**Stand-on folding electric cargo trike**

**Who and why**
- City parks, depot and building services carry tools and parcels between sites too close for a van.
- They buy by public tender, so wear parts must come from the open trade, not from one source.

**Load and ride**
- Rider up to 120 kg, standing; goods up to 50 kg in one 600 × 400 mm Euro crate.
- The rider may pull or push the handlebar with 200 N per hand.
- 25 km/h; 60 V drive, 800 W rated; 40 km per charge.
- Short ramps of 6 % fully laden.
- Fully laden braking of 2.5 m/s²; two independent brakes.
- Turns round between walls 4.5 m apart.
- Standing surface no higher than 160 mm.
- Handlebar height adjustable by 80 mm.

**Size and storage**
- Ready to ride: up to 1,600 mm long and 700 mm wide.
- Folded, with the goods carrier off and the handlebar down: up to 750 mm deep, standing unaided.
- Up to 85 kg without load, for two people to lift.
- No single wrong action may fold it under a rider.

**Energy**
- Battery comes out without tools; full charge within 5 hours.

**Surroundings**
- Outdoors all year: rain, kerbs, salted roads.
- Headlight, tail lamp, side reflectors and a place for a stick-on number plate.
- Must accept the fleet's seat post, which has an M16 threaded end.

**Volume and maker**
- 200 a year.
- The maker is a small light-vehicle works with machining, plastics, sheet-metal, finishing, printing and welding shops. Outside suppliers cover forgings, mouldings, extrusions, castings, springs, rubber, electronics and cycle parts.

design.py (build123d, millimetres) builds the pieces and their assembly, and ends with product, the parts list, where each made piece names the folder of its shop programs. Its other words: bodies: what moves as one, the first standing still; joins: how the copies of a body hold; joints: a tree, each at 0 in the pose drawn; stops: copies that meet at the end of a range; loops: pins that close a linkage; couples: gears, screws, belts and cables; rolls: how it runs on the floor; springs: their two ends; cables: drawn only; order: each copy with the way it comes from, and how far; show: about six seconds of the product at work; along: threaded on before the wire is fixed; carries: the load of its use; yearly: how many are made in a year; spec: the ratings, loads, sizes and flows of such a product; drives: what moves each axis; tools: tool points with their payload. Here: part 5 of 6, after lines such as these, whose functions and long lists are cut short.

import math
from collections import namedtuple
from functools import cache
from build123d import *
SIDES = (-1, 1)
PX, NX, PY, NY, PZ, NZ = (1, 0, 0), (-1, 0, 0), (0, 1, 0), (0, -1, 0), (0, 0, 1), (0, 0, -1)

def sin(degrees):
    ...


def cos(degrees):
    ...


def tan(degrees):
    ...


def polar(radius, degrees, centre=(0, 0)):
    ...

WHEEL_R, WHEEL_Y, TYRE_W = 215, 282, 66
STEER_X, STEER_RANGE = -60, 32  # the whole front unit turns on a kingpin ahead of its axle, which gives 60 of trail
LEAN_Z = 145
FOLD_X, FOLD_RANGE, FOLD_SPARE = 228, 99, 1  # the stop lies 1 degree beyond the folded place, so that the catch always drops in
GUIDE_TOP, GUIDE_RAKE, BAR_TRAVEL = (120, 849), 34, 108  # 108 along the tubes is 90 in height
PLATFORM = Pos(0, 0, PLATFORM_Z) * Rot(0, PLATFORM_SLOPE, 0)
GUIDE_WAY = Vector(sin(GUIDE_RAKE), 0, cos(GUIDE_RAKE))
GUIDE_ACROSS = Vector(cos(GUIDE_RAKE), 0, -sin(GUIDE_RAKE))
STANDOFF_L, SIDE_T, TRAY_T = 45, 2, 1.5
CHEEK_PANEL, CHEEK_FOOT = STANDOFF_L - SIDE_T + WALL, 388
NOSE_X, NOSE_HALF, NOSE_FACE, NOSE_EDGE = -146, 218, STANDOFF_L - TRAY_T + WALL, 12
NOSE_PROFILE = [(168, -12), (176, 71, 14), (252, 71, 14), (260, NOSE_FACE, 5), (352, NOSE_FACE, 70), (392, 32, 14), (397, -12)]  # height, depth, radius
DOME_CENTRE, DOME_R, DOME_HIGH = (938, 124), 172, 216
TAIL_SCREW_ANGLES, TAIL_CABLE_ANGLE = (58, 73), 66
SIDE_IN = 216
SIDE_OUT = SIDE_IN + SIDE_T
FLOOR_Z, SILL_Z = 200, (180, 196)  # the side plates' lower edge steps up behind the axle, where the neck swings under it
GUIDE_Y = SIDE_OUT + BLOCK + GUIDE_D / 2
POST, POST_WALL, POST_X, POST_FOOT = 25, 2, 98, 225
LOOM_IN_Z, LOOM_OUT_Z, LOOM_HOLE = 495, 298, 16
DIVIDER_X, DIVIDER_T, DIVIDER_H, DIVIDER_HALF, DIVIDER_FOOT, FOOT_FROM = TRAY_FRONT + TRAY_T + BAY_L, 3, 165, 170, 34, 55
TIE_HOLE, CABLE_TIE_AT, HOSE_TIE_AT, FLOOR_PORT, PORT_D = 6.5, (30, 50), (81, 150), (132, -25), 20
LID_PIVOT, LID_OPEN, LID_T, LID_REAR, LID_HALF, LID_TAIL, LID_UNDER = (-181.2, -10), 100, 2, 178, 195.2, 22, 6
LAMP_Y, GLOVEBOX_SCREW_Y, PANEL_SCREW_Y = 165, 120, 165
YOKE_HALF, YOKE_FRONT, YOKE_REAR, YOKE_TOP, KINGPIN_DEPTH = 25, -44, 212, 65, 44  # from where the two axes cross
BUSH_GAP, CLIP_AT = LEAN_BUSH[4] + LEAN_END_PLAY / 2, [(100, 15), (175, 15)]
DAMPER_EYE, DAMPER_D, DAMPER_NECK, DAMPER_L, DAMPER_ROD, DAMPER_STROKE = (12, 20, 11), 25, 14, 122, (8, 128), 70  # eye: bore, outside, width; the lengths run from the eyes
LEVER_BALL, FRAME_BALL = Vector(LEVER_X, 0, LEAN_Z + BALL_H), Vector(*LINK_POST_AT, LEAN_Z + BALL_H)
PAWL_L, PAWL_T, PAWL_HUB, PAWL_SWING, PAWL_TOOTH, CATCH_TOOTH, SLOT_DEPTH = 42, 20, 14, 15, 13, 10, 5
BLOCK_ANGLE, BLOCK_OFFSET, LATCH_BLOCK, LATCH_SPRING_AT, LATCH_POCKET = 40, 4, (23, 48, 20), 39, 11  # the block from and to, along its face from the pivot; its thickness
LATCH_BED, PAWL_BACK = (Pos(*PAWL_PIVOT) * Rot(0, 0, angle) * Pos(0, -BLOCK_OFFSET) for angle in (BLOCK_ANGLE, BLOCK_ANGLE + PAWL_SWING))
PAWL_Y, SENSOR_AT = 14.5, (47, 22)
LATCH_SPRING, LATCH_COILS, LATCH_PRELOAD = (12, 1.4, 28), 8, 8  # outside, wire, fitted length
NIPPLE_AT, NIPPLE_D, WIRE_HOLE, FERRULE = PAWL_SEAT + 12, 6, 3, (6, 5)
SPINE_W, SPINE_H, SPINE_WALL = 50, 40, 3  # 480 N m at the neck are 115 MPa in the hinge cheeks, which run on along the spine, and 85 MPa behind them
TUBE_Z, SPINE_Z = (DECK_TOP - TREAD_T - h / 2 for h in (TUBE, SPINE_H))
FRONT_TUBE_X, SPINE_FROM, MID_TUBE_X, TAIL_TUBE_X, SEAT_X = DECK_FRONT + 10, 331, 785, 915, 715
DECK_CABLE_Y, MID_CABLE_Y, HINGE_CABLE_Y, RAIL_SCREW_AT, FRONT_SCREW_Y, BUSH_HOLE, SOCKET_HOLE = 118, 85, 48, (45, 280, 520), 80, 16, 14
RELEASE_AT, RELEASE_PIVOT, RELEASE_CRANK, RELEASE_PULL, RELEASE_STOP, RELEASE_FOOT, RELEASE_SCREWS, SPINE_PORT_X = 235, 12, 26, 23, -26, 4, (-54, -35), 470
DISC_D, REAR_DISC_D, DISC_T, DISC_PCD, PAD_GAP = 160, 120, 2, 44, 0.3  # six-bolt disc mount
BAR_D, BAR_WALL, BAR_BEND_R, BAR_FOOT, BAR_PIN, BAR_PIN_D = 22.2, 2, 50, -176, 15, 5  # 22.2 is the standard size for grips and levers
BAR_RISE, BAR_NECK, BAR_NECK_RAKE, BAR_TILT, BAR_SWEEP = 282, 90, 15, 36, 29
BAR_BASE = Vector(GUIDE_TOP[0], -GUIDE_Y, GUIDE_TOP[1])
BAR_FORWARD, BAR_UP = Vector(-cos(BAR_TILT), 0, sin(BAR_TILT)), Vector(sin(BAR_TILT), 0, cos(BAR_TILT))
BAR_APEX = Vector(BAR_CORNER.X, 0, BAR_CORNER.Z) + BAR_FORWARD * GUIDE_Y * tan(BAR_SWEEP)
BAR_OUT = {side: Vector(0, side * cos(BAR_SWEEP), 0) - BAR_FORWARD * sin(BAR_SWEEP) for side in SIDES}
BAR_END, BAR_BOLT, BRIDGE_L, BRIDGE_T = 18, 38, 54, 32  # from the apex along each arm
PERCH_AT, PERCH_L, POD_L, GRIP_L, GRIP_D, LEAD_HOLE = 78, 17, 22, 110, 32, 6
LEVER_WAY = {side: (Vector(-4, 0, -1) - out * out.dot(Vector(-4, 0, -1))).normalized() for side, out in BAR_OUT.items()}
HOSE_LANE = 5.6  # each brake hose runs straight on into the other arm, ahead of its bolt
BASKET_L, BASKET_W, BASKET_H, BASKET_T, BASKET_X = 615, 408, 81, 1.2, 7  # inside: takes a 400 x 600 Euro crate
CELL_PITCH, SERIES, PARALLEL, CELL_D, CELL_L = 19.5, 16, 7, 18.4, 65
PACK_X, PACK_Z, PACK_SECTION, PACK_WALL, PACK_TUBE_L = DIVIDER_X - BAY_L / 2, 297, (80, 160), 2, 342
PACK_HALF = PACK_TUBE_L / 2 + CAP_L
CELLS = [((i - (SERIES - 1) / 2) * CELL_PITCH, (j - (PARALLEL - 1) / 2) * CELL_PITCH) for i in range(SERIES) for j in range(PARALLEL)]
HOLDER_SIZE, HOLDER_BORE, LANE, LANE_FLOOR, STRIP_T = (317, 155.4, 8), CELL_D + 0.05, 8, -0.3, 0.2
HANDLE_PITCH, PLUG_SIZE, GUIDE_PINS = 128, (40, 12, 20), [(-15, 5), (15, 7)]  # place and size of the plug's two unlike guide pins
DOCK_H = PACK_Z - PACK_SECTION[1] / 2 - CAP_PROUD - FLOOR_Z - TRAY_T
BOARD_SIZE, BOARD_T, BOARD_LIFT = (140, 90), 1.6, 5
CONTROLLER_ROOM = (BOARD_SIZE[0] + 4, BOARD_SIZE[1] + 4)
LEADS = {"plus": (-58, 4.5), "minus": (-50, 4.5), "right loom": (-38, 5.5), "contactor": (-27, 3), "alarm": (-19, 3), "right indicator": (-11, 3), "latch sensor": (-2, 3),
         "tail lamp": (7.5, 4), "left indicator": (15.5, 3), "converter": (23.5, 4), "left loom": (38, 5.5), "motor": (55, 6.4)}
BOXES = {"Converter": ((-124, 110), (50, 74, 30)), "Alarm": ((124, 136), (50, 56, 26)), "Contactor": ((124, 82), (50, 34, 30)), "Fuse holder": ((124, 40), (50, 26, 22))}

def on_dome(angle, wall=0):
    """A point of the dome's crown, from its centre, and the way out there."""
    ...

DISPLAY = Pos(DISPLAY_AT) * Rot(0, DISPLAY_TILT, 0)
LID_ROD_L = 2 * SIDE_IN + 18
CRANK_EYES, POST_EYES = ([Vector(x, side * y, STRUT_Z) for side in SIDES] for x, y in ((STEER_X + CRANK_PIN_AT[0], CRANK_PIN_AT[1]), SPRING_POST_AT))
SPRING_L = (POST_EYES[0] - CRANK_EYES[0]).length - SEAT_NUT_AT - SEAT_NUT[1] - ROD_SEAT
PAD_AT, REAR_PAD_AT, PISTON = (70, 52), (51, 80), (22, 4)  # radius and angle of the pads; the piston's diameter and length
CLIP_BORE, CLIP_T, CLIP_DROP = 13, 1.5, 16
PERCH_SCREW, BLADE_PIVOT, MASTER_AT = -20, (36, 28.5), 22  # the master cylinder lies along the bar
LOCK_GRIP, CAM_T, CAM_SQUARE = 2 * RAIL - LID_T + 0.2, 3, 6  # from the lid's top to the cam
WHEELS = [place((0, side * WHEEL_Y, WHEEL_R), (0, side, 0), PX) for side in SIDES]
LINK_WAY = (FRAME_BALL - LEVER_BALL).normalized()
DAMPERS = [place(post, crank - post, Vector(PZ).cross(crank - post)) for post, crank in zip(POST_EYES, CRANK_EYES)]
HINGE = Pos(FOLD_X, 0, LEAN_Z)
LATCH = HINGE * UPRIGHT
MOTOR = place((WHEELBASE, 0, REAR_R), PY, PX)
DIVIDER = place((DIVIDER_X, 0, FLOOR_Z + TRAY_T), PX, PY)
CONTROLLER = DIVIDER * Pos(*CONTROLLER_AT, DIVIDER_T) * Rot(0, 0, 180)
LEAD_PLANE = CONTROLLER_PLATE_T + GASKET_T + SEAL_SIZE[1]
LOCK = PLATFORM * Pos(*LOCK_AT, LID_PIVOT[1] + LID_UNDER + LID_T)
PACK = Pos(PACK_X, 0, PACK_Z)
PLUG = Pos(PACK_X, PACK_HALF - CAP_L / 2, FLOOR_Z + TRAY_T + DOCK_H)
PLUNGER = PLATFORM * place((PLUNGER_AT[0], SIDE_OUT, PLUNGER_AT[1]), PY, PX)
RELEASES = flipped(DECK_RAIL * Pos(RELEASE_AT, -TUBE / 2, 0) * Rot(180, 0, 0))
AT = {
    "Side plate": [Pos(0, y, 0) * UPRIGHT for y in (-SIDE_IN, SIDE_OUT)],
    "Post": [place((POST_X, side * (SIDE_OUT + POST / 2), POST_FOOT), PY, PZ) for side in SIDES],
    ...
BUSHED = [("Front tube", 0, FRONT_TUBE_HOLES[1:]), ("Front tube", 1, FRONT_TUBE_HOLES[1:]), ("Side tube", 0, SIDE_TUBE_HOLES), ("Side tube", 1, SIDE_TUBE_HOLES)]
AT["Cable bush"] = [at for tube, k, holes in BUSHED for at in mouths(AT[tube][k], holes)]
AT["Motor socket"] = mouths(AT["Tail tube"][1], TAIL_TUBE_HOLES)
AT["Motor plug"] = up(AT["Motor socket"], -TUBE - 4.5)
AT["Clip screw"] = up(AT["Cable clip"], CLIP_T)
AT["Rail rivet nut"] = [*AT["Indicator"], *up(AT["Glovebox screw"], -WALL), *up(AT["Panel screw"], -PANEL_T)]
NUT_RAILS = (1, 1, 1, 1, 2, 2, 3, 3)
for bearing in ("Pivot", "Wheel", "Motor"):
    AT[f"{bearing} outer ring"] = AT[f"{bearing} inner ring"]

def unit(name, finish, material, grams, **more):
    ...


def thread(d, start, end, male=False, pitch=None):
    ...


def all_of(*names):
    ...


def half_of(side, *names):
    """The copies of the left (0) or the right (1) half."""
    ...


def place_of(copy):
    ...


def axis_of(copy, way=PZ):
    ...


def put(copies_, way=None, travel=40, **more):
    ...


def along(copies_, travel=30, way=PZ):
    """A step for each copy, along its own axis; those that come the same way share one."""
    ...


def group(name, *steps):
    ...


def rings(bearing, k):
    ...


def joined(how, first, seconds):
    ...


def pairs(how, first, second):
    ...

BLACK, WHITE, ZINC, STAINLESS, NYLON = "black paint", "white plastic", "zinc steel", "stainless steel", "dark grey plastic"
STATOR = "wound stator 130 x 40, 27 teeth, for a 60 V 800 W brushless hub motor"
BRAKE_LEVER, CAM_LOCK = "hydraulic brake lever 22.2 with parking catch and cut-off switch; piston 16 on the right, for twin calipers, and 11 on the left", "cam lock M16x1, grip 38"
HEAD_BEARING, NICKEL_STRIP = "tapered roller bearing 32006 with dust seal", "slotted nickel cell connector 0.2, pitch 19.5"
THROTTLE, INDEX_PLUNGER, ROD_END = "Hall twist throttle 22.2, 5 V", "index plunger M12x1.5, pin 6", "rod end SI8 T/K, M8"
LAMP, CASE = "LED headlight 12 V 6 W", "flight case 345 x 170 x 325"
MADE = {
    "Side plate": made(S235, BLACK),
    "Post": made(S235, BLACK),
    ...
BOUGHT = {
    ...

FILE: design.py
    "Tube plug": unit("ribbed plug for square tube 30 x 2", "black plastic", "LDPE", 5),
    "Cable bush": unit("snap-in cable bush 13 x 16 x 30", "black plastic", "PA6", 2),
    "Head spacer": unit("spacer 4.3 x 8 x 30", "white plastic", "PA6", 1),
    "Tail lamp": unit("LED tail and brake lamp 12 V 1 W", "dark red plastic", "acrylic", 22),
    "Axle key": unit("parallel key DIN 6885 A 6 x 6 x 20", "steel", "steel C45", 5),
    "Stator core": unit(STATOR, "steel", "electrical steel M400-50A", 1350),
    "Stator winding": unit(STATOR, "copper", "copper", 750),
    "Magnet ring": unit("rotor ring 145 x 48 with 30 magnets, for a 60 V 800 W brushless hub motor", "nickel", "steel", 1060),
    "Shaft seal": unit("lip seal 17 x 28 x 7", "black rubber", "rubber NBR", 5),
    "Lever perch": unit(BRAKE_LEVER, BLACK, "aluminium", 60, threads=[thread(4, (PERCH_SCREW, -0.75, PERCH_L / 2), (PERCH_SCREW, -6, PERCH_L / 2))]),
    "Lever blade": unit(BRAKE_LEVER, BLACK, "aluminium", 35),
    "Switch pod": unit("handlebar switch 22.2: stop, light and indicators, 12 V", "black plastic", "PA6", 55, threads=[thread(4, (0, 22, POD_L / 2), (0, BAR_D / 2, POD_L / 2))]),
    "Grip": unit("handlebar grip 22.2 x 110", "black rubber", "rubber", 50),
    "Throttle housing": unit(THROTTLE, "black plastic", "PA6", 45, threads=[thread(4, (0, -22, POD_L / 2), (0, -BAR_D / 2, POD_L / 2))]),
    "Throttle grip": unit(THROTTLE, "black rubber", "PA6", 60),
    "Display": unit("LCD speed and charge display 12 V", "black plastic", "ABS", 40),
    "Headlight": unit(LAMP, BLACK, "aluminium", 170),
    "Headlight lens": unit(LAMP, "white plastic", "PC", 20),
    "Plunger body": unit(INDEX_PLUNGER, "blackened steel", "steel", 25, threads=[thread(12, (0, 0, 0), (0, 0, -9), True, 1.5)]),
    "Plunger pin": unit(INDEX_PLUNGER, "black plastic", "steel", 18),
    "Key switch": unit("key switch M16x1, 72 V 2 A", "chrome", "zinc", 45, threads=[thread(16, (0, 0, 0), (0, 0, -28), True, 1.0)]),
    "Charging inlet": unit("keyed three-pole charging inlet M16x1, 72 V 10 A, with cap", "black plastic", "zinc", 25, threads=[thread(16, (0, 0, 0), (0, 0, -22), True, 1.0)]),
    "Lid lock": unit(CAM_LOCK, "chrome", "zinc", 35, threads=[thread(16, (0, 0, 0), (0, 0, 2 - LOCK_GRIP), True, 1.0)]),
    "Lock barrel": unit(CAM_LOCK, "chrome", "zinc", 20, threads=[thread(4, (0, 0, 0.3 - LOCK_GRIP - CAM_T), (0, 0, 10 - LOCK_GRIP - CAM_T))]),
    "Lock cam": unit("flat cam 28 for a cam lock, square 6", ZINC, "steel", 11),
    "Converter": unit("potted DC converter 60 V to 12 V 2 A, short-circuit proof", "aluminium", "aluminium", 180),
    "Alarm": unit("radio alarm 12 V with backup supply", "black plastic", "ABS", 80),
    "Contactor": unit("sealed contactor 72 V 50 A with precharge, coil 12 V 2 W", "black plastic", "PBT-GF30 V0", 130),
    "Fuse holder": unit("sealed fuse holder with a 40 A, a 10 A and a 2 A fuse, 80 V", "red plastic", "PA6-GF30 V0", 45),
    "Grommet": unit("grommet for a 20 hole", "black rubber", "rubber EPDM", 1),
    "Thermal pad": unit("thermal gap pad 62 x 34 x 6", "blue plastic", "silicone", 30),
    "Board spacer": unit("spacer 3.2 x 6 x 5", "white plastic", "PA6", 0.2),
    "Cell": unit("lithium-ion cell 18650, 3.7 V 2.9 Ah, steel can, with insulating ring", "green plastic", "steel", 46),
    "Cell strip": unit(f"{NICKEL_STRIP}, 2 x 7", "nickel", "nickel", 4.5),
    "End strip": unit(f"{NICKEL_STRIP}, 1 x 7", "nickel", "nickel", 2),
    "Battery pad": unit("self-adhesive block of hard PE foam 30 x 60 x 15", "black foam", "foam", 3),
    "Management board": unit("battery management board 16S 40 A, protection with thermistor", "green plastic", "FR4", 130),
    "Battery plug": unit("keyed two-pole battery plug 60 A, sealed", "yellow plastic", "PA6 V0", 14),
    "Battery socket": unit("keyed two-pole battery socket 60 A with two tapered guide pins, floating by 2 mm", "yellow plastic", "PA6 V0", 12),
    "Charging socket": unit("keyed charging socket 72 V 10 A with flap, sealed", "black plastic", "PA6 V0", 12),
    "Battery handle": unit("bow handle, 128 pitch", "black plastic", "PA6-GF30", 30),
    "Flight case": unit(CASE, "black plastic", "plywood", 3200, prop=True),
    "Case corner": unit(CASE, "aluminium", "aluminium", 100, prop=True),
    "Tool case": unit("tool case 255 x 380 x 320", "black plastic", "PP", 2200, prop=True),
}

SIDE_NAMES, PAWLS = ("left", "right"), {"safety catch": "Safety catch-1", "latch": "Latch pawl-1"}
BRAKES = {"left brake": ("Front piston-1", "Left caliper-1", "Brake disc-1", "front"), "right brake": ("Front piston-2", "Right caliper-1", "Brake disc-2", "front"),
          "rear brake": ("Rear piston-1", "Rear caliper-1", "Rear disc-1", "deck")}
WHEEL_PARTS = ("Wheel centre", "Rim", "Front tyre", "Rim screw", "Valve", "Wheel outer ring", "Brake disc", "Disc screw", "Hub cap")
BODIES = {
    "front": ["Cross beam-1"],
    **{f"{name} wheel": half_of(side, *WHEEL_PARTS) for side, name in enumerate(SIDE_NAMES)},
    "yoke": half_of(0, "Shaft pin", "End washer", "End screw") + all_of("Pivot shaft", "Pivot inner ring", "Pivot spacer", "Pivot shim", "Lean housing", "Lean bush", "Cable clip", "Clip screw", "Crank", "Crank pin")
    + half_of(1, "Eye clip"),
    **{f"{name} damper": half_of(side, "Damper body", "Seat nut", "Centring spring") for side, name in enumerate(SIDE_NAMES)},
    **{f"{name} rod": half_of(side, "Damper rod") for side, name in enumerate(SIDE_NAMES)},
    "knuckle": half_of(1, "Shaft pin", "End washer", "End screw") + half_of(0, "Rod end ball", "Ball spacer", "Ball screw") + all_of("Knuckle", "Lean shaft", "Hinge bush", "Fold pin", "Lean lever"),
    "link": all_of("Lean link", "Rod end", "Link nut"),
    "deck": all_of("Spine", "Hinge cheek", "Hinge pin", "Hinge washer", "Hinge nut", "Latch block", "Latch spring", "Latch sensor", "Sensor nut", "Stop bar", "Stop screw", "Stop nut", "Pawl spacer",
                   "Release base", "Release rivet nut", "Release screw", "Spine grommet", "Side tube", "Rear caliper shim",
                   "Front tube", "Corner tube", "Deck rail", "Tube plug", "Cable bush", "Mid tube", "Tail tube", "Motor socket", "Motor plug", "Deck rivet nut", "Circlip", "Rear caliper", "Rear caliper screw",
                   "Fork arm", "Seat socket", "Seat plug", "Tread plate", "Tread screw", "Tread nut", "Rear cover", "Rear cover screw", "Tail piece", "Plate carrier", "Tail screw", "Tail lamp", "Motor axle", "Axle key",
                   "Stator carrier", "Stator core", "Stator winding", "Hall board", "Motor inner ring", "Tab washer", "Axle nut"),
    **{name: [pawl_] for name, pawl_ in PAWLS.items()},
    **{f"{name} release": half_of(side, "Release blade") for side, name in enumerate(SIDE_NAMES)},
    "rear wheel": all_of("Motor rim", "Magnet ring", "Rear tyre", "Motor cover", "Cover seal", "Motor outer ring", "Shaft seal", "Motor screw", "Rear disc", "Rear disc screw"),
    "handlebar": all_of("Left upright", "Right upright", "Bar pin", "Bridge", "Bridge bolt", "Bridge nut", "Head cowl", "Head shell", "Head insert", "Head spacer", "Head screw", "Display", "Headlight", "Headlight lens",
                        "Eye bolt", "Eye bolt nut", "Headlight screw", "Headlight nut", "Lever perch", "Perch screw", "Pod screw", "Switch pod", "Grip", "Throttle housing"),
    "throttle": all_of("Throttle grip"),
    **{f"{name} lever": half_of(side, "Lever blade") for side, name in enumerate(SIDE_NAMES)},
    **{name: [piston] for name, (piston, *_) in BRAKES.items()},
    "plunger": all_of("Plunger pin"),
    "basket": ["Spacer block-7"] + all_of("Basket", "Basket hoop", "Runner", "Flight case", "Case corner", "Tool case"),
    "lid": all_of("Lid", "Battery pad", "Lid lock", "Lock nut"),
    "lid lock": all_of("Lock barrel", "Lock cam", "Lock screw"),
    "battery": all_of("Battery case", "Battery cap", "Cap gasket", "Cap screw", "Cell holder", "Cell", "Cell strip", "End strip", "Management board", "Battery plug", "Charging socket", "Battery handle", "Handle screw"),
}

STRIP_CELLS = [(strip_, cell) for strip_ in all_of("Cell strip", "End strip") for cell in all_of("Cell") if abs(place_of(cell).position.Y - place_of(strip_).position.Y) < 0.6 * CELL_PITCH]
JOINS = [
    # front frame and deck: MAG fillet welds; the stub axles are preheated
    *joined("weld", "Cross beam-1", all_of("Head tube", "Link post", "Stop post", "Spring post", "Side plate")),
    *(join for side, plate in enumerate(all_of("Side plate")) for join in joined(
        "weld", plate, ["Axle tube-1", "Battery tray-1", "Nose plate-1", *half_of(side, "Post", "Side rail", "Keeper", "Caliper mount"), *(f"Spacer block-{k}" for k in (1 + 2 * side, 2 + 2 * side, 5 + side))])),
    *(join for side, guide in enumerate(all_of("Guide tube")) for join in joined("weld", guide, [f"Post-{side + 1}", f"Spacer block-{1 + 2 * side}", f"Spacer block-{2 + 2 * side}"])),
    *joined("weld", "Axle tube-1", all_of("Stub axle")),
    *(join for rail in all_of("Side rail") for join in joined("weld", rail, all_of("Cross rail"))),
    *joined("weld", "Spine-1", all_of("Hinge cheek", "Mid tube", "Seat socket")),
    *(join for cheek in all_of("Hinge cheek") for join in joined("weld", cheek, all_of("Latch block", "Stop bar"))), *pairs("weld", "Hinge cheek", "Front tube"),
    *joined("weld", "Mid tube-1", all_of("Fork arm")), *pairs("weld", "Fork arm", "Side tube"), *pairs("weld", "Side tube", "Deck rail"),
    *pairs("weld", "Front tube", "Corner tube"), *pairs("weld", "Corner tube", "Deck rail"), *pairs("weld", "Deck rail", "Tail tube"), *pairs("weld", "Tail tube", "Fork arm"),
    *joined("weld", "Basket-1", all_of("Runner", "Basket hoop")), [*all_of("Basket hoop"), "weld"], ["Runner-2", "Spacer block-7", "weld"],
    # bearings, bushes, pins and pressed-in nuts. End, ball, disc, rim, motor and caliper screws are fitted with threadlocker.
    *joined("press", "Head tube-1", all_of("Pivot outer ring")), *joined("press", "Lean housing-1", ["Shaft pin-1", *all_of("Pivot shaft", "Lean bush")]), ["Motor socket-1", "Motor plug-1", "press"],
    *(join for side in (0, 1) for join in joined("press", f"Wheel centre-{side + 1}", half_of(side, "Wheel outer ring"))), ["Motor rim-1", "Rear tyre-1", "press"],
    *pairs("press", "Rim", "Valve"), *pairs("press", "Rim", "Front tyre"),  # the valve belongs to the tube; the beads are levered over the flange and held on their seats by 2.5 bar
    *pairs("press", "Motor cover", "Motor outer ring"), *pairs("press", "Motor cover", "Shaft seal"), *joined("press", "Motor axle-1", all_of("Motor inner ring", "Stator carrier")),
    ["Stator carrier-1", "Stator core-1", "press"], *joined("press", "Crank-1", all_of("Crank pin")), *joined("press", "Knuckle-1", ["Shaft pin-2", *all_of("Lean shaft", "Hinge bush", "Fold pin")]),
    ["Pivot shaft-1", "Shaft pin-1", "press"], ["Lean shaft-1", "Shaft pin-2", "press"],
    ["Left upright-1", "Bar pin-1", "press"], ["Right upright-1", "Bar pin-2", "press"], ["Left upright-1", "Grip-1", "press"],
    *pairs("press", "Deck rail", "Tube plug"), *pairs("press", "Side plate", "Standoff"), *joined("press", "Nose plate-1", all_of("Standoff")[2:]),
    *joined("press", "Divider-1", all_of("Divider nut", "Foot nut")), *joined("press", "Tread plate-1", all_of("Tread nut")), *joined("press", "Head cowl-1", all_of("Head insert")),  # the inserts are melted in
    *(join for side, plate in enumerate(all_of("Side plate")) for join in joined("press", plate, half_of(side, "Side nut"))),
    # rivet nuts are upset behind the wall with a setting tool
    *([f"Cross rail-{k}", nut, "crimp"] for k, nut in zip(NUT_RAILS, all_of("Rail rivet nut"))),
    *([f"{'Deck rail' if k else 'Front tube'}-{side + 1}", nut, "crimp"] for side in (0, 1) for k, nut in enumerate(half_of(side, "Deck rivet nut"))),
    *(join for side, rail in enumerate(all_of("Deck rail")) for join in joined("crimp", rail, half_of(side, "Release rivet nut"))),
    *([f"{tube}-{k + 1}", bush, "snap"] for (tube, k, _), bush in zip(BUSHED, all_of("Cable bush"))), ["Tail tube-2", "Motor socket-1", "snap"],
    *joined("snap", "Battery tray-1", all_of("Grommet", "Cable tie")), *joined("snap", "Divider-1", all_of("Lead tie")),
    *pairs("snap", "Wheel centre", "Hub cap"), *joined("snap", "Spine-1", all_of("Spine grommet")),
    *([peg, clip, "snap"] for peg, clip in zip(all_of("Spring post", "Crank pin"), all_of("Eye clip"))),
    *(join for side, post in enumerate(all_of("Post")) for join in joined("snap", post, half_of(side, "Loom grommet"))), ["Motor axle-1", "Circlip-1", "snap"],
    *pairs("clamp", "Bar clamp", "Guide tube"),
    ["Left upright-1", "Lever perch-1", "clamp"], ["Right upright-1", "Lever perch-2", "clamp"],
    *joined("glue", "Controller plate-1", all_of("Thermal pad", "Controller gasket")), ["Controller gasket-1", "Lead seal-1", "glue"], ["Controller cover-1", "Lead seal-2", "glue"], ["Lid-1", "Battery pad-1", "glue"],  # self-adhesive
    ["Motor rim-1", "Magnet ring-1", "glue"], ["Stator winding-1", "Hall board-1", "glue"], ["Head cowl-1", "Display-1", "glue"], ["Headlight-1", "Headlight lens-1", "glue"],
    *joined("glue", "Tail piece-1", all_of("Tail lamp", "Plate carrier")),
    # the pack's gaskets are self-adhesive, its plugs and screws are bedded in sealant, and its cells glued into their holders
    *joined("glue", "Battery case-1", all_of("Cap gasket")), *joined("glue", "Battery cap-2", all_of("Management board", "Battery plug")), ["Battery cap-1", "Charging socket-1", "glue"],
    *joined("glue", "Cell holder-1", all_of("Cell")), ["Battery dock-2", "Battery socket-1", "glue"],
    *([strip_, cell, "weld"] for strip_, cell in STRIP_CELLS),  # resistance spot welds
    *joined("rests", "Basket-1", all_of("Flight case", "Tool case")),
]

PLATFORM_BACK, PLATFORM_UP, LATCH_WAY = axis_of("Basket-1", PX), axis_of("Basket-1"), axis_of("Latch spring-1")
BASKET_OUT, LEVER_PULL = 560, 13  # the pads bite after 13 of the 22 degrees that the blades have room for
UNLOADED = {"plunger": 6, "basket": BASKET_OUT}
RELEASED = {f"{name} release": RELEASE_PULL for name in SIDE_NAMES}


def joint(name, kind, on, at, axis, moves=None, **more):
    return {"name": name, "type": kind, "on": on, "moves": moves or name, "at": list(at), "axis": list(axis), **more}


JOINTS = [
    *(joint(f"{name} wheel", "hinge", "front", at.position, NY) for name, at in zip(SIDE_NAMES, WHEELS)),
    joint("steer", "hinge", "front", (STEER_X, 0, LEAN_Z), PZ, "yoke", range=[-STEER_RANGE, STEER_RANGE]),
    joint("lean", "hinge", "yoke", (STEER_X, 0, LEAN_Z), PX, "knuckle", range=[-11, 11]),
    joint("link", "ball", "front", FRAME_BALL, LINK_WAY, range=[-13, 13]),
    *(joint(f"{name} damper", "hinge", "front", at.position, PZ, range=[-4, 4]) for name, at in zip(SIDE_NAMES, DAMPERS)),
    *(joint(f"{name} rod", "slide", f"{name} damper", eye, axis_of(rod_), range=[-DAMPER_STROKE / 2, DAMPER_STROKE / 2]) for name, eye, rod_ in zip(SIDE_NAMES, CRANK_EYES, all_of("Damper rod"))),
    *(joint(name, "hinge", "deck", AT["Hinge pin"][1].position, PY, range=[0, PAWL_SWING]) for name in PAWLS),
    *(joint(name, "hinge", "deck", place_of(blade).position, axis_of(blade, NZ), range=[0, RELEASE_PULL]) for name, blade in zip(RELEASED, all_of("Release blade"))),
    joint("fold", "hinge", "knuckle", HINGE.position, NY, "deck", range=[0, FOLD_RANGE + FOLD_SPARE], after=UNLOADED | RELEASED, holds_by=["Latch pawl-1", "Knuckle-1"]),
    joint("rear wheel", "hinge", "deck", MOTOR.position, NY),
    joint("handlebar", "slide", "front", BAR_BASE, GUIDE_WAY, range=[-BAR_TRAVEL, 0], holds_by=["Guide tube-1", "Left upright-1"]),
    # throttle, levers, pistons and plunger are returned by springs and seals inside the bought units
    joint("throttle", "hinge", "handlebar", BAR_APEX, BAR_OUT[1], range=[0, 60], holds_by="hand"),
    *(joint(f"{name} lever", "hinge", "handlebar", place_of(blade).position, axis_of(blade, NY), range=[0, LEVER_PULL], holds_by="hand") for name, blade in zip(SIDE_NAMES, all_of("Lever blade"))),
    *(joint(name, "slide", on, place_of(piston).position, axis_of(piston, NZ), range=[0, PAD_GAP]) for name, (piston, _, _, on) in BRAKES.items()),
    joint("plunger", "slide", "front", PLUNGER.position, PY, range=[0, 6], holds_by="hand"),
    joint("basket", "slide", "front", PLATFORM.position, -PLATFORM_BACK, range=[0, BASKET_OUT], comes_out=True, after={"plunger": 6}, holds_by=["Plunger pin-1", "Basket-1"]),
    joint("lid lock", "hinge", "lid", LOCK.position, PLATFORM_UP, range=[0, 90], after=UNLOADED, holds_by=["Lock barrel-1", "Lid lock-1"]),
    joint("lid", "hinge", "front", AT["Lid"][0].position, NY, range=[0, LID_OPEN], after=UNLOADED | {"lid lock": 90}, holds_by=["Lock cam-1", "Cross rail-3"]),
    joint("battery", "slide", "front", PACK.position, PZ, range=[0, 280], comes_out=True, after=UNLOADED | {"lid lock": 90, "lid": LID_OPEN}, holds_by="hand"),
]
STOPS = [
    *({"joint": "steer", "at": side * STEER_RANGE, "between": ["Crank-1", post]} for side, post in zip(SIDES, all_of("Stop post"))),
    {"joint": "fold", "at": 0, "between": ["Stop screw-1", "Knuckle-1"]}, {"joint": "fold", "at": FOLD_RANGE + FOLD_SPARE, "between": ["Hinge cheek-1", "Fold pin-1"]},
    *({"joint": name, "at": at, "between": [pawl_, other]} for name, pawl_ in PAWLS.items() for at, other in ((0, "Knuckle-1"), (PAWL_SWING, "Latch block-1"))),
    *({"joint": name, "at": at, "between": [piston, other]} for name, (piston, body, disc, _) in BRAKES.items() for at, other in ((0, body), (PAD_GAP, disc))),
    *({"joint": "handlebar", "at": at, "between": ["Bar pin-1", "Guide tube-1"]} for at in (0, -BAR_TRAVEL)),
    *({"joint": "lid", "at": at, "between": ["Lid-1", "Cross rail-1"]} for at in (0, LID_OPEN)),
    {"joint": "basket", "at": 0, "between": ["Runner-1", "Spacer block-5"]}, {"joint": "battery", "at": 0, "between": ["Battery cap-1", "Battery dock-1"]},
]


def side_steps(side):
    return [group(f"side {side + 1}", put(f"Side plate-{side + 1}"), *along(half_of(side, "Side nut"), 15)), put(f"@side {side + 1}", (0, SIDES[side], 0))]


def wheel_steps(side):
    out, n = axis_of(f"Rim-{side + 1}"), side + 1
    return [group(f"wheel {n}", put(f"Wheel centre-{n}"), put(f"Rim-{n}", out, 50), *along(half_of(side, "Rim screw", "Valve"), 40), put(f"Front tyre-{n}", out, 70),
                  put(rings("Wheel", 2 * n - 1), -out), put(f"Wheel spacer-{n}", out, 70), put(rings("Wheel", 2 * n), out), put(f"Brake disc-{n}", -out), *along(half_of(side, "Disc screw"))),
            put(half_of(side, "Caliper shim"), out, 10), put(f"@wheel {n}", out, 140), *along(half_of(side, "Wheel collar")), *along(half_of(side, "Wheel nut")), *along(half_of(side, "Hub cap")),
            put([f"{SIDE_NAMES[side].title()} caliper-1", f"Front piston-{n}"], path=[[0, 0, 36], [-280, 0, 0]]),
            *(put(half_of(side, name), path=[list(out * -40), [0, 0, 45], [30, 0, 0], [0, 0, 200]]) for name in ("Caliper washer", "Caliper screw"))]


def bar_steps(side, upright, *controls):
    inward = -BAR_OUT[SIDES[side]]
    return [group(f"bar {side + 1}", put(upright), *(put(control, inward, 230) for control in controls), put(half_of(side, "Lever perch", "Lever blade"), inward, 100),
                  *along(half_of(side, "Perch screw", "Pod screw"), 20)), put(f"@bar {side + 1}", -inward, 60)]


def strut_steps(side):
    outer = -axis_of(f"Damper body-{side + 1}")
    return [group(f"strut {side + 1}", put(half_of(side, "Damper body", "Damper rod")), put(half_of(side, "Centring spring"), outer, 190), put(half_of(side, "Seat nut"), outer)),
            put(f"@strut {side + 1}", path=[[0, 0, 16], [-24, -SIDES[side] * 12, 0], [0, 0, 150]])]


def outward(name, travel=40):
    return [put(half_of(side, name), (0, SIDES[side], 0), travel) for side in (0, 1)]


ORDER = [
    # front frame
    put("Cross beam-1"), put("Head tube-1", PZ, 90), put(all_of("Stop post", "Spring post"), PZ, 90), put("Link post-1", NX), *side_steps(0), put("Axle tube-1", PY, 440), *side_steps(1),
    *outward("Stub axle"), *outward("Caliper mount"), put("Battery tray-1", NZ, 150), group("nose", put("Nose plate-1"), put(all_of("Standoff")[2:], PX, 50)), put("@nose", NX),
    put(all_of("Side rail"), -PLATFORM_BACK, 400), put(all_of("Cross rail")[1:], PLATFORM_BACK, 260), put("Cross rail-1", -PLATFORM_BACK),
    put(all_of("Spacer block")[4:6], PLATFORM_BACK), put(all_of("Keeper"), PLATFORM_BACK, 330), *outward("Post"), put(all_of("Spacer block")[:2], NY), put(all_of("Spacer block")[2:4], PY), *outward("Guide tube"),
    *along(all_of("Standoff")[:2], 50, NZ), *along(all_of("Rail rivet nut", "Loom grommet", "Grommet"), 15), put(all_of("Cable tie"), NZ, 15),
    # steering and lean
    put(rings("Pivot", 1), NZ), put("Pivot spacer-1", PZ, 95), put(rings("Pivot", 2), PZ),
    group("yoke", put("Lean housing-1"), put("Pivot shaft-1", PZ, 50), put("Shaft pin-1", NY, 50), *along(all_of("Lean bush")),
          group("knuckle", put("Knuckle-1"), put("Lean shaft-1", NX, 60), put("Shaft pin-2", NY, 50), *outward("Hinge bush")), put("@knuckle", PX, 290),
          *(put(copy, NX) for copy in ("Lean lever-1", "End washer-2", "End screw-2")), *outward("Cable clip"), *outward("Clip screw"), put("Pivot shim-1", PZ, 130)),
    put("@yoke", NZ, 200), put("Pivot shim-2", PZ), group("crank", put("Crank-1"), put(all_of("Crank pin"), PZ)), put("@crank", path=[[0, 0, 20], [-22, 0, 0], [0, 0, 150]]), put("End washer-1", PZ, 160), put("End screw-1", PZ, 160),
    *strut_steps(0), *strut_steps(1), put(all_of("Eye clip"), PZ, 10), put(all_of("Ball spacer")[::2], PZ, 15),
    group("link", put("Lean link-1"), *along(all_of("Link nut"), 25, NZ), put(half_of(0, "Rod end", "Rod end ball"), -LINK_WAY), put(half_of(1, "Rod end", "Rod end ball"), LINK_WAY)), put("@link", path=[[0, 0, 25], [0, -25, 0], [0, 0, 130]]),
    put(all_of("Ball spacer")[1::2], PZ, 15), put(all_of("Ball screw"), PZ),
    # deck and hub motor
    group("deck", put("Spine-1"), put("Seat socket-1", PZ, 50), put("Hinge cheek-1", NY), put(all_of("Latch block", "Stop bar"), PY), put("Hinge cheek-2", PY), *outward("Front tube"), put("Mid tube-1", PX),
          put(all_of("Corner tube"), PZ), put(all_of("Deck rail"), PZ), put(all_of("Fork arm"), PZ, 60), put(all_of("Side tube", "Tail tube"), PZ),
          put("Latch sensor-1", PY), put("Sensor nut-1", PY, 25), *along(all_of("Tube plug", "Deck rivet nut"), 20), *along(all_of("Cable bush", "Motor socket"), 36),
          group("motor", put("Motor axle-1"), *along(all_of("Axle key"), 15), put("Stator carrier-1", NY, 90), put("Circlip-1", NY, 70), put(all_of("Stator core", "Stator winding"), PY, 110), put("Hall board-1", PY),
                group("rotor", put("Motor rim-1"), put("Rear tyre-1", PY, 80), put("Magnet ring-1", PY, 60)), put("@rotor", NY, 120),
                *(step for n, out in ((1, NY), (2, PY)) for step in (
                    group(f"motor cover {n}", put(f"Motor cover-{n}"), put(rings("Motor", n), -Vector(out)), put(f"Cover seal-{n}", -Vector(out), 10), put(f"Shaft seal-{n}", out)), put(f"@motor cover {n}", out, 60))),
                *along(all_of("Motor screw")), put("Rear disc-1", PY), *along(all_of("Rear disc screw"))),
          put("@motor", NZ, 170), *along(all_of("Tab washer"), 22), *along(all_of("Axle nut"), 20), put("Motor plug-1", PX, 30), put(all_of("Rear caliper shim"), PY, 10), put(all_of("Rear caliper", "Rear piston"), PZ, 110), *along(all_of("Rear caliper screw")),
          put(all_of("Latch spring"), LATCH_WAY, 60), put(PAWLS.values(), LATCH_WAY, 90), put("Pawl spacer-1", NX, 60), put("Hinge pin-2", PY, 90), put("Hinge washer-2", NY), put("Hinge nut-2", NY),
          *along(all_of("Spine grommet", "Release rivet nut"), 15), *(put(half_of(side, "Release base", "Release blade"), NZ) for side in (0, 1)), *along(all_of("Release screw"), 15),
          group("tread", put("Tread plate-1"), *along(all_of("Tread nut"))), put("@tread", PZ, 150), *along(all_of("Tread screw")), put("Seat plug-1", PZ, 20),
          group("tail", put("Rear cover-1"), put("Tail piece-1", on_dome(TAIL_CABLE_ANGLE)[1]), *along(all_of("Tail screw")), *along(all_of("Tail lamp")), put("Plate carrier-1", PX)), put("@tail", PZ, 140), *along(all_of("Rear cover screw"))),
    put("@deck", PX, 200), put("Hinge pin-1", PY, 90), put("Hinge washer-1", NY), put("Hinge nut-1", NY), put("Fold pin-1", NY, 70), put("Stop nut-1", NX, 60), put("Stop screw-1", NZ),
    # handlebar
    put(all_of("Bar clamp"), GUIDE_WAY),
    group("handlebar", put("Bridge-1"), *bar_steps(0, "Left upright-1", "Grip-1", "Switch pod-1"), *bar_steps(1, "Right upright-1", all_of("Throttle grip", "Throttle housing")),
          *along(all_of("Bridge bolt"), 45), *along(all_of("Bridge nut")), group("eye", put("Eye bolt-1"), put("Eye bolt nut-1", BAR_UP, 20)), put("@eye", -BAR_UP, 20),
          group("cowl", put("Head cowl-1"), *along(all_of("Head insert"), 12), *along(all_of("Display"))), put("@cowl", axis_of("Head cowl-1"), 80), *along(all_of("Head spacer"), 40), put("Head shell-1", axis_of("Head shell-1"), 90), *along(all_of("Head screw"), 70),
          put(all_of("Headlight", "Headlight lens"), NZ), put("Headlight screw-1", NY), put("Headlight nut-1", PY, 15)),
    put("@handlebar", GUIDE_WAY, 230), *along(all_of("Bar pin"), 35, NZ), *along(all_of("Clamp screw"), 45),
    # side covers and front wheels
    put("Left cheek-1", NY, 70), put("Right cheek-1", PY, 70), *along(all_of("Cheek screw", "Reflector")), *outward("Mudguard"), *along(all_of("Mudguard screw")),
    *wheel_steps(0), *wheel_steps(1),
    # electrics
    group("electrics", put("Divider-1"), *along(all_of("Divider nut", "Foot nut"), 10), put(all_of("Lead tie"), PZ, 12), put("Controller plate-1", PX), *along(all_of("Plate screw")),
          put(all_of("Thermal pad", "Board spacer", "Controller gasket"), PX), put("Lead seal-1", PX), put("Controller board-1", PX), *along(all_of("Board screw")), put(all_of(*BOXES), PX), *along(all_of("Unit screw"))),
    put("@electrics", path=[[0, 0, 4.5], [200, 0, 0]]), *along(all_of("Foot screw")),
    group("dock", put("Battery dock-2"), put("Battery socket-1", PZ)), *(put(dock, path=[[0, 0, 10], [0, -side * 30, 0], [0, 0, 300]]) for side, dock in zip(SIDES, ("Battery dock-1", "@dock"))), *along(all_of("Dock screw")),
    # the leads are plugged in and laid into the seal before the controller is closed
    group("controller cover", put("Controller cover-1"), put("Lead seal-2", NX, 20)), put("@controller cover", path=[[140, 0, 0], [0, -450, 0]]), *along(all_of("Controller screw")),
    # covers, battery and load
    put("Front cover-1", NX, 60), *along(all_of("Front cover screw", "Indicator")),
    group("panel", put("Rear panel-1"), *along(all_of("Key switch", "Charging inlet"), 35), *along(all_of("Panel nut"), 35)), put("@panel", PLATFORM_BACK, 130), *along(all_of("Panel screw")),
    put("Glovebox-1", PLATFORM_UP, 80), *along(all_of("Glovebox screw")),
    group("battery", put("Cell holder-1"), put(all_of("Cell"), PX, 20), put("Cell holder-2", PX, 20), *along(all_of("Cell strip", "End strip"), 10), put("Battery case-1", PY, 340), *outward("Cap gasket"),
          group("cap 1", put("Battery cap-1"), put("Charging socket-1", PZ)), put("@cap 1", NY), group("cap 2", put("Battery cap-2"), put("Management board-1", NY), put("Battery plug-1", NZ)), put("@cap 2", PY),
          *along(all_of("Cap screw")), put("Battery handle-1", PZ), *along(all_of("Handle screw"))),
    put("@battery", PZ, 280), group("lid", put("Lid-1"), put("Battery pad-1", -PLATFORM_UP), put(all_of("Lid lock", "Lock barrel"), PLATFORM_UP, 50), *(put(copy, -PLATFORM_UP) for copy in all_of("Lock nut", "Lock cam", "Lock screw"))),
    put("@lid", path=[list(PLATFORM_BACK * -16), list(PLATFORM_UP * 80)]), put("Lid rod-1", NY, LID_ROD_L), *along(all_of("Lid nut")),
    group("basket", put("Basket-1"), *along(all_of("Basket hoop"), 330, PX), *outward("Runner"), put("Spacer block-7", PY)), put("@basket", -PLATFORM_BACK, BASKET_OUT),
    put("Plunger nut-1", PLATFORM_BACK, 50), put(all_of("Plunger body", "Plunger pin"), PY),
    put(all_of("Flight case", "Case corner"), path=[list(PLATFORM_UP * 100), list(PLATFORM_BACK * -400)]), put("Tool case-1", path=[list(PLATFORM_UP * 100), list(PLATFORM_BACK * 320)]),
]


# ======== Cable ways

def cable(d, finish, *route, radius=None):
    """route: a body's name, then the corners that it carries. A corner is rounded at the radius, else at 3.1 diameters, or given as [point, radius]."""
    corners, usual = [], radius or 3.1 * d
    for item in route:
        if isinstance(item, str):
            carrier = item
        else:
            point, radius = item if isinstance(item, list) else (item, usual)
            corners.append((carrier, Vector(point), radius))
    ways = [(b[1] - a[1]).normalized() for a, b in zip(corners, corners[1:])]
    through = [(*corners[0][:2], ways[0])]
    for (carrier, corner, radius), come, go in zip(corners[1:], ways, ways[1:]):
        half = come.get_angle(go) / 2
        through.append((carrier, corner - come * radius * tan(half), come))
        if half > 25:
            through.append((carrier, corner + (go - come).normalized() * radius * (1 / cos(half) - 1), (come + go).normalized()))
        if half > 1:
            through.append((carrier, corner + go * radius * tan(half), go))
    through.append((*corners[-1][:2], ways[-1]))
    return {"d": d, "finish": finish, "through": [[carrier, list(point), list(way)] for carrier, point, way in through]}


def from_controller(name, pad=None):
    """From the lead's socket at the board's edge, or from its screw terminal, down through the seal."""
    lane = LEADS[name][0]
    start = [(*pad, LEAD_PLANE), (lane, pad[1] + 14, LEAD_PLANE)] if pad else [(lane, BOARD_SIZE[1] / 2 - 2, LEAD_PLANE)]
    return ["front", *((CONTROLLER * Pos(point)).position for point in (*start, (lane, CONTROLLER_ROOM[1] / 2 + 18, LEAD_PLANE)))]


def through_tie(name, x, pad=None, high=0):
    """On to the divider's foot, and outward through the tie there."""
    return [*from_controller(name, pad), (x, -LEADS[name][0], TIED_Z + high)]


def on_bar(side, out, ahead=0, high=0):
    """A point in the handlebar's left (-1) or right arm; ahead is square to it in the bar's plane."""
    return BAR_APEX + BAR_OUT[side] * out + (BAR_FORWARD * cos(BAR_SWEEP) + Vector(0, side * sin(BAR_SWEEP), 0)) * ahead + BAR_UP * high


def at_control(side, out, radius):
    return BAR_APEX + BAR_OUT[side] * out + LEVER_WAY[side] * radius


def at_display(x, y):
    return (DISPLAY * Pos(x - 10, y, 0)).position


def down_upright(side, lane, leaves_at):
    """From the handlebar's corner down the upright, and round a loop in the cheek that grows by 17 in radius as the bar is lowered. lane: 1 keeps to the outer side, -1 to the inner."""
    y = side * (GUIDE_Y + lane * 5.8)
    line = lambda s: Vector(GUIDE_TOP[0], y, GUIDE_TOP[1]) + GUIDE_WAY * s
    centre = line((LOOM_IN_Z + LOOP_R * (1 + sin(GUIDE_RAKE)) - GUIDE_TOP[1]) / cos(GUIDE_RAKE)) + GUIDE_ACROSS * LOOP_R
    step = (450 + GUIDE_RAKE) / 6
    turns = [polar(LOOP_R / cos(step / 2), 180 - GUIDE_RAKE + step * (k + 0.5), (centre.X, centre.Z)) for k in range(6)]
    return [[on_bar(side, GUIDE_Y / cos(BAR_SWEEP), lane * 3.2), BAR_BEND_R], [line(BAR_RISE) - Vector(0, side * lane * 2, 0), BAR_BEND_R], line(BAR_FOOT),
            "front", *([(x, y + (side * leaves_at - y) * min(k / 4, 1), z), LOOP_R - 1] for k, (x, z) in enumerate(turns))]


def loom(side, name):
    y, inside = SIDE_OUT + POST / 2, SIDE_IN - 16
    post = [(POST_X + 4, side * y, LOOM_IN_Z), (POST_X + 4, side * y, LOOM_OUT_Z + 70), (POST_X + 2, side * (y + 5.5), LOOM_OUT_Z), (POST_X + 2, side * inside, LOOM_OUT_Z), (140, side * inside, LOOM_OUT_Z), (140, side * inside, TIED_Z)]
    return cable(5.5, SHEATH, "handlebar", at_display(3, side * 3), on_bar(side, 0, -4) + Vector(0, side * 2, 0), on_bar(side, BAR_BOLT - 9, -5.9), on_bar(side, BAR_BOLT + 12, -5.9),
                 *down_upright(side, -1, SIDE_OUT + 8), (20, side * y, LOOM_IN_Z), *post, *through_tie(f"{name} loom", 140)[:0:-1])


def hose(*route):
    return cable(5, SHEATH, *route, radius=HOSE_R)

def from_lever(side):
    """From a master cylinder into the head, through the bridge, down the other upright and out of its cheek, ahead of the post."""
    other, high, x = -side, side * 2.8, HOSE_TIE_AT[0]
    return [f"{SIDE_NAMES[side > 0]} lever", at_control(side, PERCH_AT, MASTER_AT), "handlebar", at_control(side, PERCH_AT - 12, MASTER_AT), on_bar(other, -42, HOSE_LANE, high), on_bar(other, 12, HOSE_LANE, high),
            on_bar(other, BAR_BOLT - 9, HOSE_LANE), on_bar(other, BAR_BOLT + 12, HOSE_LANE), *down_upright(other, 1, GUIDE_Y + 13), (x, other * (GUIDE_Y + 2), LOOM_IN_Z), (x, other * HOSE_Y, CHEEK_FOOT)]


def at_caliper(side, out, across):
    """out: from the axle toward the pads."""
    x, z = polar(across, PAD_AT[1] + 90, polar(out, PAD_AT[1], (0, WHEEL_R)))
    return x, side * HOSE_Y, z


def under_floor(side):
    """From a front caliper round the side plate's edge and through the tie under the floor."""
    x = HOSE_TIE_AT[0] - 5
    return [f"{SIDE_NAMES[side > 0]} brake", at_caliper(side, 74, -20), "front", at_caliper(side, 74, -38.6), (x, side * HOSE_Y, UNDER_Z - 1.5), (x, side * (HOSE_TIE_AT[1] - 15), UNDER_Z), (x, side * 85, FLOOR_Z - 3.5)]


def control_lead(side, out, high):
    """From a lever's switch or a pod, inside the bar to the display."""
    return cable(2.5, SHEATH, "handlebar", at_control(side, out, BAR_D / 2 + 0.5), on_bar(side, out, -1.5, high / 2), on_bar(side, BAR_BOLT + 16, -4.6, high), on_bar(side, BAR_BOLT - 9, -4.6, high),
                 on_bar(side, 8 + high / 2, -4.6, high), at_display(-2 + high / 3, side * (7 + high / 4)))


def balance_lead(strip_at, pin):
    """From a cell strip along a lane of the holder to its pin of the management board's header."""
    side, y, row = math.copysign(1, strip_at.position.X - PACK_X), strip_at.position.Y, BALANCE_ROWS[pin]
    x = side * (STRIP_X - 1.3)
    return cable(1.4, RED, "battery", in_pack(x, y, row), in_pack(x, BMS_Y - 9, row), in_pack(side * (pin + 0.5) * 2.5, BMS_Y + 2, 52))


def indicator_lead(side, name):
    lamp, y, z = (place_of(f"Indicator-{(side + 3) // 2}") * Pos(0, 0, 22)).position, side * (SIDE_IN - 9), NOSE_PROFILE[-1][0] + 4
    return cable(3, SHEATH, *through_tie(f"{name} indicator", 134.5 if side > 0 else 123.5, high=min(side * 2.2, 0)), (134.5, side * (DIVIDER_HALF - 60), TIED_Z), (134.5, y, TIED_Z), (134.5, y, 350), (NOSE_X + 6, y, z - 2),
                 (NOSE_X - 20, y, z), (lamp.X + 2, side * (LAMP_Y + 21), z), lamp + Vector(0, side * 8, -9))


def over_hinge(side, tie_y, lane):
    """Forward through the tie under the floor, round a bight that takes up the steering, and back through the yoke's clips. lane: its place in the clips, outward and up."""
    y, z = side * (YOKE_HALF + CLIP_T + CLIP_BORE / 2 + lane[0]), LEAN_Z + CLIP_AT[0][1] - CLIP_DROP + lane[1]
    radius, x = math.hypot(side * tie_y - y, UNDER_Z - z) / 2 - 0.2, STEER_X + YOKE_HALF + 13
    return [[(x, side * tie_y, UNDER_Z), radius], "yoke", [(x, y, z), radius], (STEER_X + CLIP_AT[1][0] + 12, y, z)]


def along_deck(side, high):
    """Past the fold hinge, close to its axis, through the deck's cross tubes, and over the release cable between them."""
    z = TUBE_Z + high
    return ["knuckle", (FOLD_X - 20, side * (51 - side * 7), LEAN_Z + high), "deck", (FOLD_X + 40, side * (51 - side * 7), LEAN_Z - 7 + high), (FOLD_X + 84, side * HINGE_CABLE_Y, z), (FRONT_TUBE_X + 40, side * HINGE_CABLE_Y, z),
            (FRONT_TUBE_X + 90, side * HINGE_CABLE_Y, z + 7), (MID_TUBE_X - 100, side * HINGE_CABLE_Y, z + 7), (MID_TUBE_X - 35, side * MID_CABLE_Y, z), (MID_TUBE_X + 35, side * MID_CABLE_Y, z)]


def release_cable(side, pawl_):
    """Housing and wire of a Bowden cable: from a pawl through its spring and the latch block into the spine, out of its side, and to the hand lever."""
    at_latch = lambda high: (LATCH * LATCH_BED * Pos(LATCH_SPRING_AT, high, -SIDES[side] * PAWL_Y)).position
    at_lever = lambda x: (RELEASES[side] * Pos(x, RELEASE_PIVOT + RELEASE_CRANK, 0)).position
    port, corner = Vector(SPINE_PORT_X, SIDES[side] * (SPINE_W - SPINE_WALL) / 2, SPINE_Z), at_lever(RELEASE_STOP - 30)
    way = ["deck", at_latch(FERRULE[1] - LATCH_BLOCK[2]), at_latch(-LATCH_BLOCK[2] - 15), port + (port - corner).normalized() * 26, corner, at_lever(RELEASE_STOP + FERRULE[1])]
    return [cable(5, SHEATH, *way, radius=30), cable(1.6, STAINLESS, pawl_, at_latch(NIPPLE_AT), *way, f"{SIDE_NAMES[side]} release", at_lever(0), radius=30)]


def through_floor(name, x, y, tie_y, pad=None):
    """From the controller through the floor's grommet, toward a tie."""
    x, y = FLOOR_PORT[0] + x, FLOOR_PORT[1] + y
    return [*from_controller(name, pad), (x, y, FLOOR_Z + 16), (x, y, UNDER_Z), (CABLE_TIE_AT[0] + 30, tie_y, UNDER_Z)]


def in_pack(x, y, z):
    return (PACK * Pos(x, y, z)).position


def at_unit(name, y, z, x):
    """From the middle of a unit on the divider: y and z in its half sizes, x out from the divider."""
    (u, v), (w, h, _) = BOXES[name]
    return (DIVIDER * Pos(u + y * w / 2, v + z * h / 2, DIVIDER_T + x)).position


SHEATH, RED = "black rubber", "red rubber"
LOOP_R, HOSE_R, HOSE_Y = 30, 25, SIDE_OUT + 9
SOCKET = PLUG.position + Vector(PLUG_SIZE[0] / 2, 0, -6)
CROWN, CROWN_WAY = Vector(DOME_CENTRE[0], 0, DOME_CENTRE[1]) + on_dome(TAIL_CABLE_ANGLE)[0], on_dome(TAIL_CABLE_ANGLE)[1]
BALANCE_ROWS = [row * CELL_PITCH + offset for row in (-2, 1, 2, 3) for offset in (-1, 1)]
TIED_Z, UNDER_Z = ((AT[name][0] * Pos(0, 0, -13)).position.Z for name in ("Lead tie", "Cable tie"))
KEY, INLET = AT["Key switch"][0], AT["Charging inlet"][0]
SENSOR_LEAD = AT["Latch sensor"][0].position + Vector(-3.5, 20, 0)
STRIP_X, BMS_Y = CELL_L / 2 + STRIP_T + 2.1, PACK_HALF - 13


product = {
    "name": "Stand-on folding electric cargo trike",
    "yearly": 200,
    "pieces": {**{name: {"folder": name.lower().replace(" ", "_"), **piece} for name, piece in MADE.items()}, **BOUGHT},
    "bodies": BODIES,
    "joins": JOINS,
    "joints": JOINTS,
    "stops": STOPS,
    "loops": [{"between": ["link", "knuckle"], "type": "ball", "at": list(LEVER_BALL), "axis": PZ},
              *({"between": [f"{name} rod", "yoke"], "at": list(eye), "axis": PZ} for name, eye in zip(SIDE_NAMES, CRANK_EYES))],
    # Two brake circuits. The right lever works both front calipers at one pressure, so that braking doesn't steer; the left one works the rear caliper.
    # Right lever: a 16 piston on a 14 crank gives 49 mm3 a degree. Its port shuts in 3.3 degrees and both calipers' gaps (456 mm3) in 9.3, which leaves 460 mm3 for hoses and flex.
    #   150 N on the blade (5 : 1) are 37 bar and 79 N m at each front wheel: 3 m/s2 fully laden, and 3.7 with the rear brake.
    # Left lever: an 11 piston closes the one rear caliper in the same 13 degrees; 80 N give the 60 N m at which the rear tyre slips.
    "couples": [{"follows": "left brake", "drive": "right lever", "ratio": PAD_GAP / LEVER_PULL, "cable": True}, {"follows": "right brake", "drive": "left brake", "ratio": 1, "cable": True},
                {"follows": "rear brake", "drive": "left lever", "ratio": PAD_GAP / LEVER_PULL, "cable": True},
                *({"follows": name, "drive": release, "ratio": PAWL_SWING / RELEASE_PULL, "cable": True} for name, release in zip(PAWLS, RELEASED))],
    "springs": [*({"copy": spring, "from": [f"{name} damper", list(place_of(spring).position)], "to": [f"{name} rod", list((place_of(spring) * Pos(0, 0, SPRING_L)).position)]}
                  for name, spring in zip(SIDE_NAMES, all_of("Centring spring"))),
                *({"copy": spring, "from": ["deck", list(place_of(spring).position)], "to": [name, list((place_of(spring) * Pos(0, 0, LATCH_SPRING[2])).position)]} for name, spring in zip(PAWLS, all_of("Latch spring")))],
    "rolls": {"along": NX, "wheels": [["left wheel", "Front tyre-1"], ["right wheel", "Front tyre-2"], ["rear wheel", "Rear tyre-1"]], "driven_by": "rear wheel"},
    "drives": [{"joint": "rear wheel", "by": ["Stator core-1", "Magnet ring-1"], "rated": 15, "peak": 30, "speed": 3010, "brake": False}],  # 1.0 N m an ampere: 800 W at 25 km/h, 30 A at the most
    "tools": [{"on": "Basket-1", "at": list((PLATFORM * Pos(BASKET_X, 0, 150)).position), "payload_kg": 50}],
    "carries": [{"on": ["Tread plate-1"], "newtons": 1180}, {"on": ["Basket-1"], "newtons": 490}],
    # Rails: 60 V (48 to 67.2 V, 30 A peak) from the pack through its management board, plug, 40 A fuse and contactor to the controller, in 4 mm2;
    #   60 V from the 2 A fuse through the key switch to the converter; 12 V 2 A from the converter to the controller board (1 A with all lamps on); 12 V for the gates and 5 V 0.1 A from the board's own regulators.
    #   Charging, 67.2 V 6 A: from the inlet in the rear panel through the 10 A fuse and the plug, or at the pack's own socket; both ways through the management board.
    # Hub motor (15 A rated, 30 A peak): three half bridges on the controller board, by the motor cable, 3 x 1.5 mm2 in PTFE. Its Hall board: three inputs and 5 V, five cores of that cable.
    #   The motor's own lead is potted in the axle's bore and ends in the plug in the tail tube. Its thermistor takes a sixth core. Either lever's switch cuts the drive and calls for regeneration.
    # Throttle (analogue input), lever switches and stop switch (inputs), display (serial line) and headlight (switched 12 V) plug into the display and share the two looms.
    # The stop switch and the fold latch's sensor lie in the supply of the contactor's coil, which the board switches: either one cuts the drive.
    # Indicators and tail lamp: switched 12 V outputs, a cable each. Alarm: 12 V. The disc brakes are hydraulic and need no power.
    # A gyro chip on the controller board reads the turning rate; the board slows the trike once rate x speed passes 0.15 g.
    "cables": [
        # in the pack: both poles to the management board and on to the plug, a balance lead from each strip, and the charging socket
        *(balance_lead(at, k % len(BALANCE_ROWS)) for k, at in enumerate(AT["Cell strip"])),
        *(cable(4, finish, "battery", in_pack(-STRIP_X, y, z), in_pack(-STRIP_X, BMS_Y - 7.5, z), in_pack(-10, BMS_Y, z)) for finish, y, z in ((RED, CELLS[0][0], 0), (SHEATH, CELLS[-1][0], -CELL_PITCH))),
        *(cable(4, finish, "battery", in_pack(x, BMS_Y + 4, -46), in_pack(x, BMS_Y + 3, DOCK_H + PLUG_SIZE[2] + FLOOR_Z + TRAY_T - PACK_Z)) for finish, x in ((RED, -5.5), (SHEATH, 5.5))),
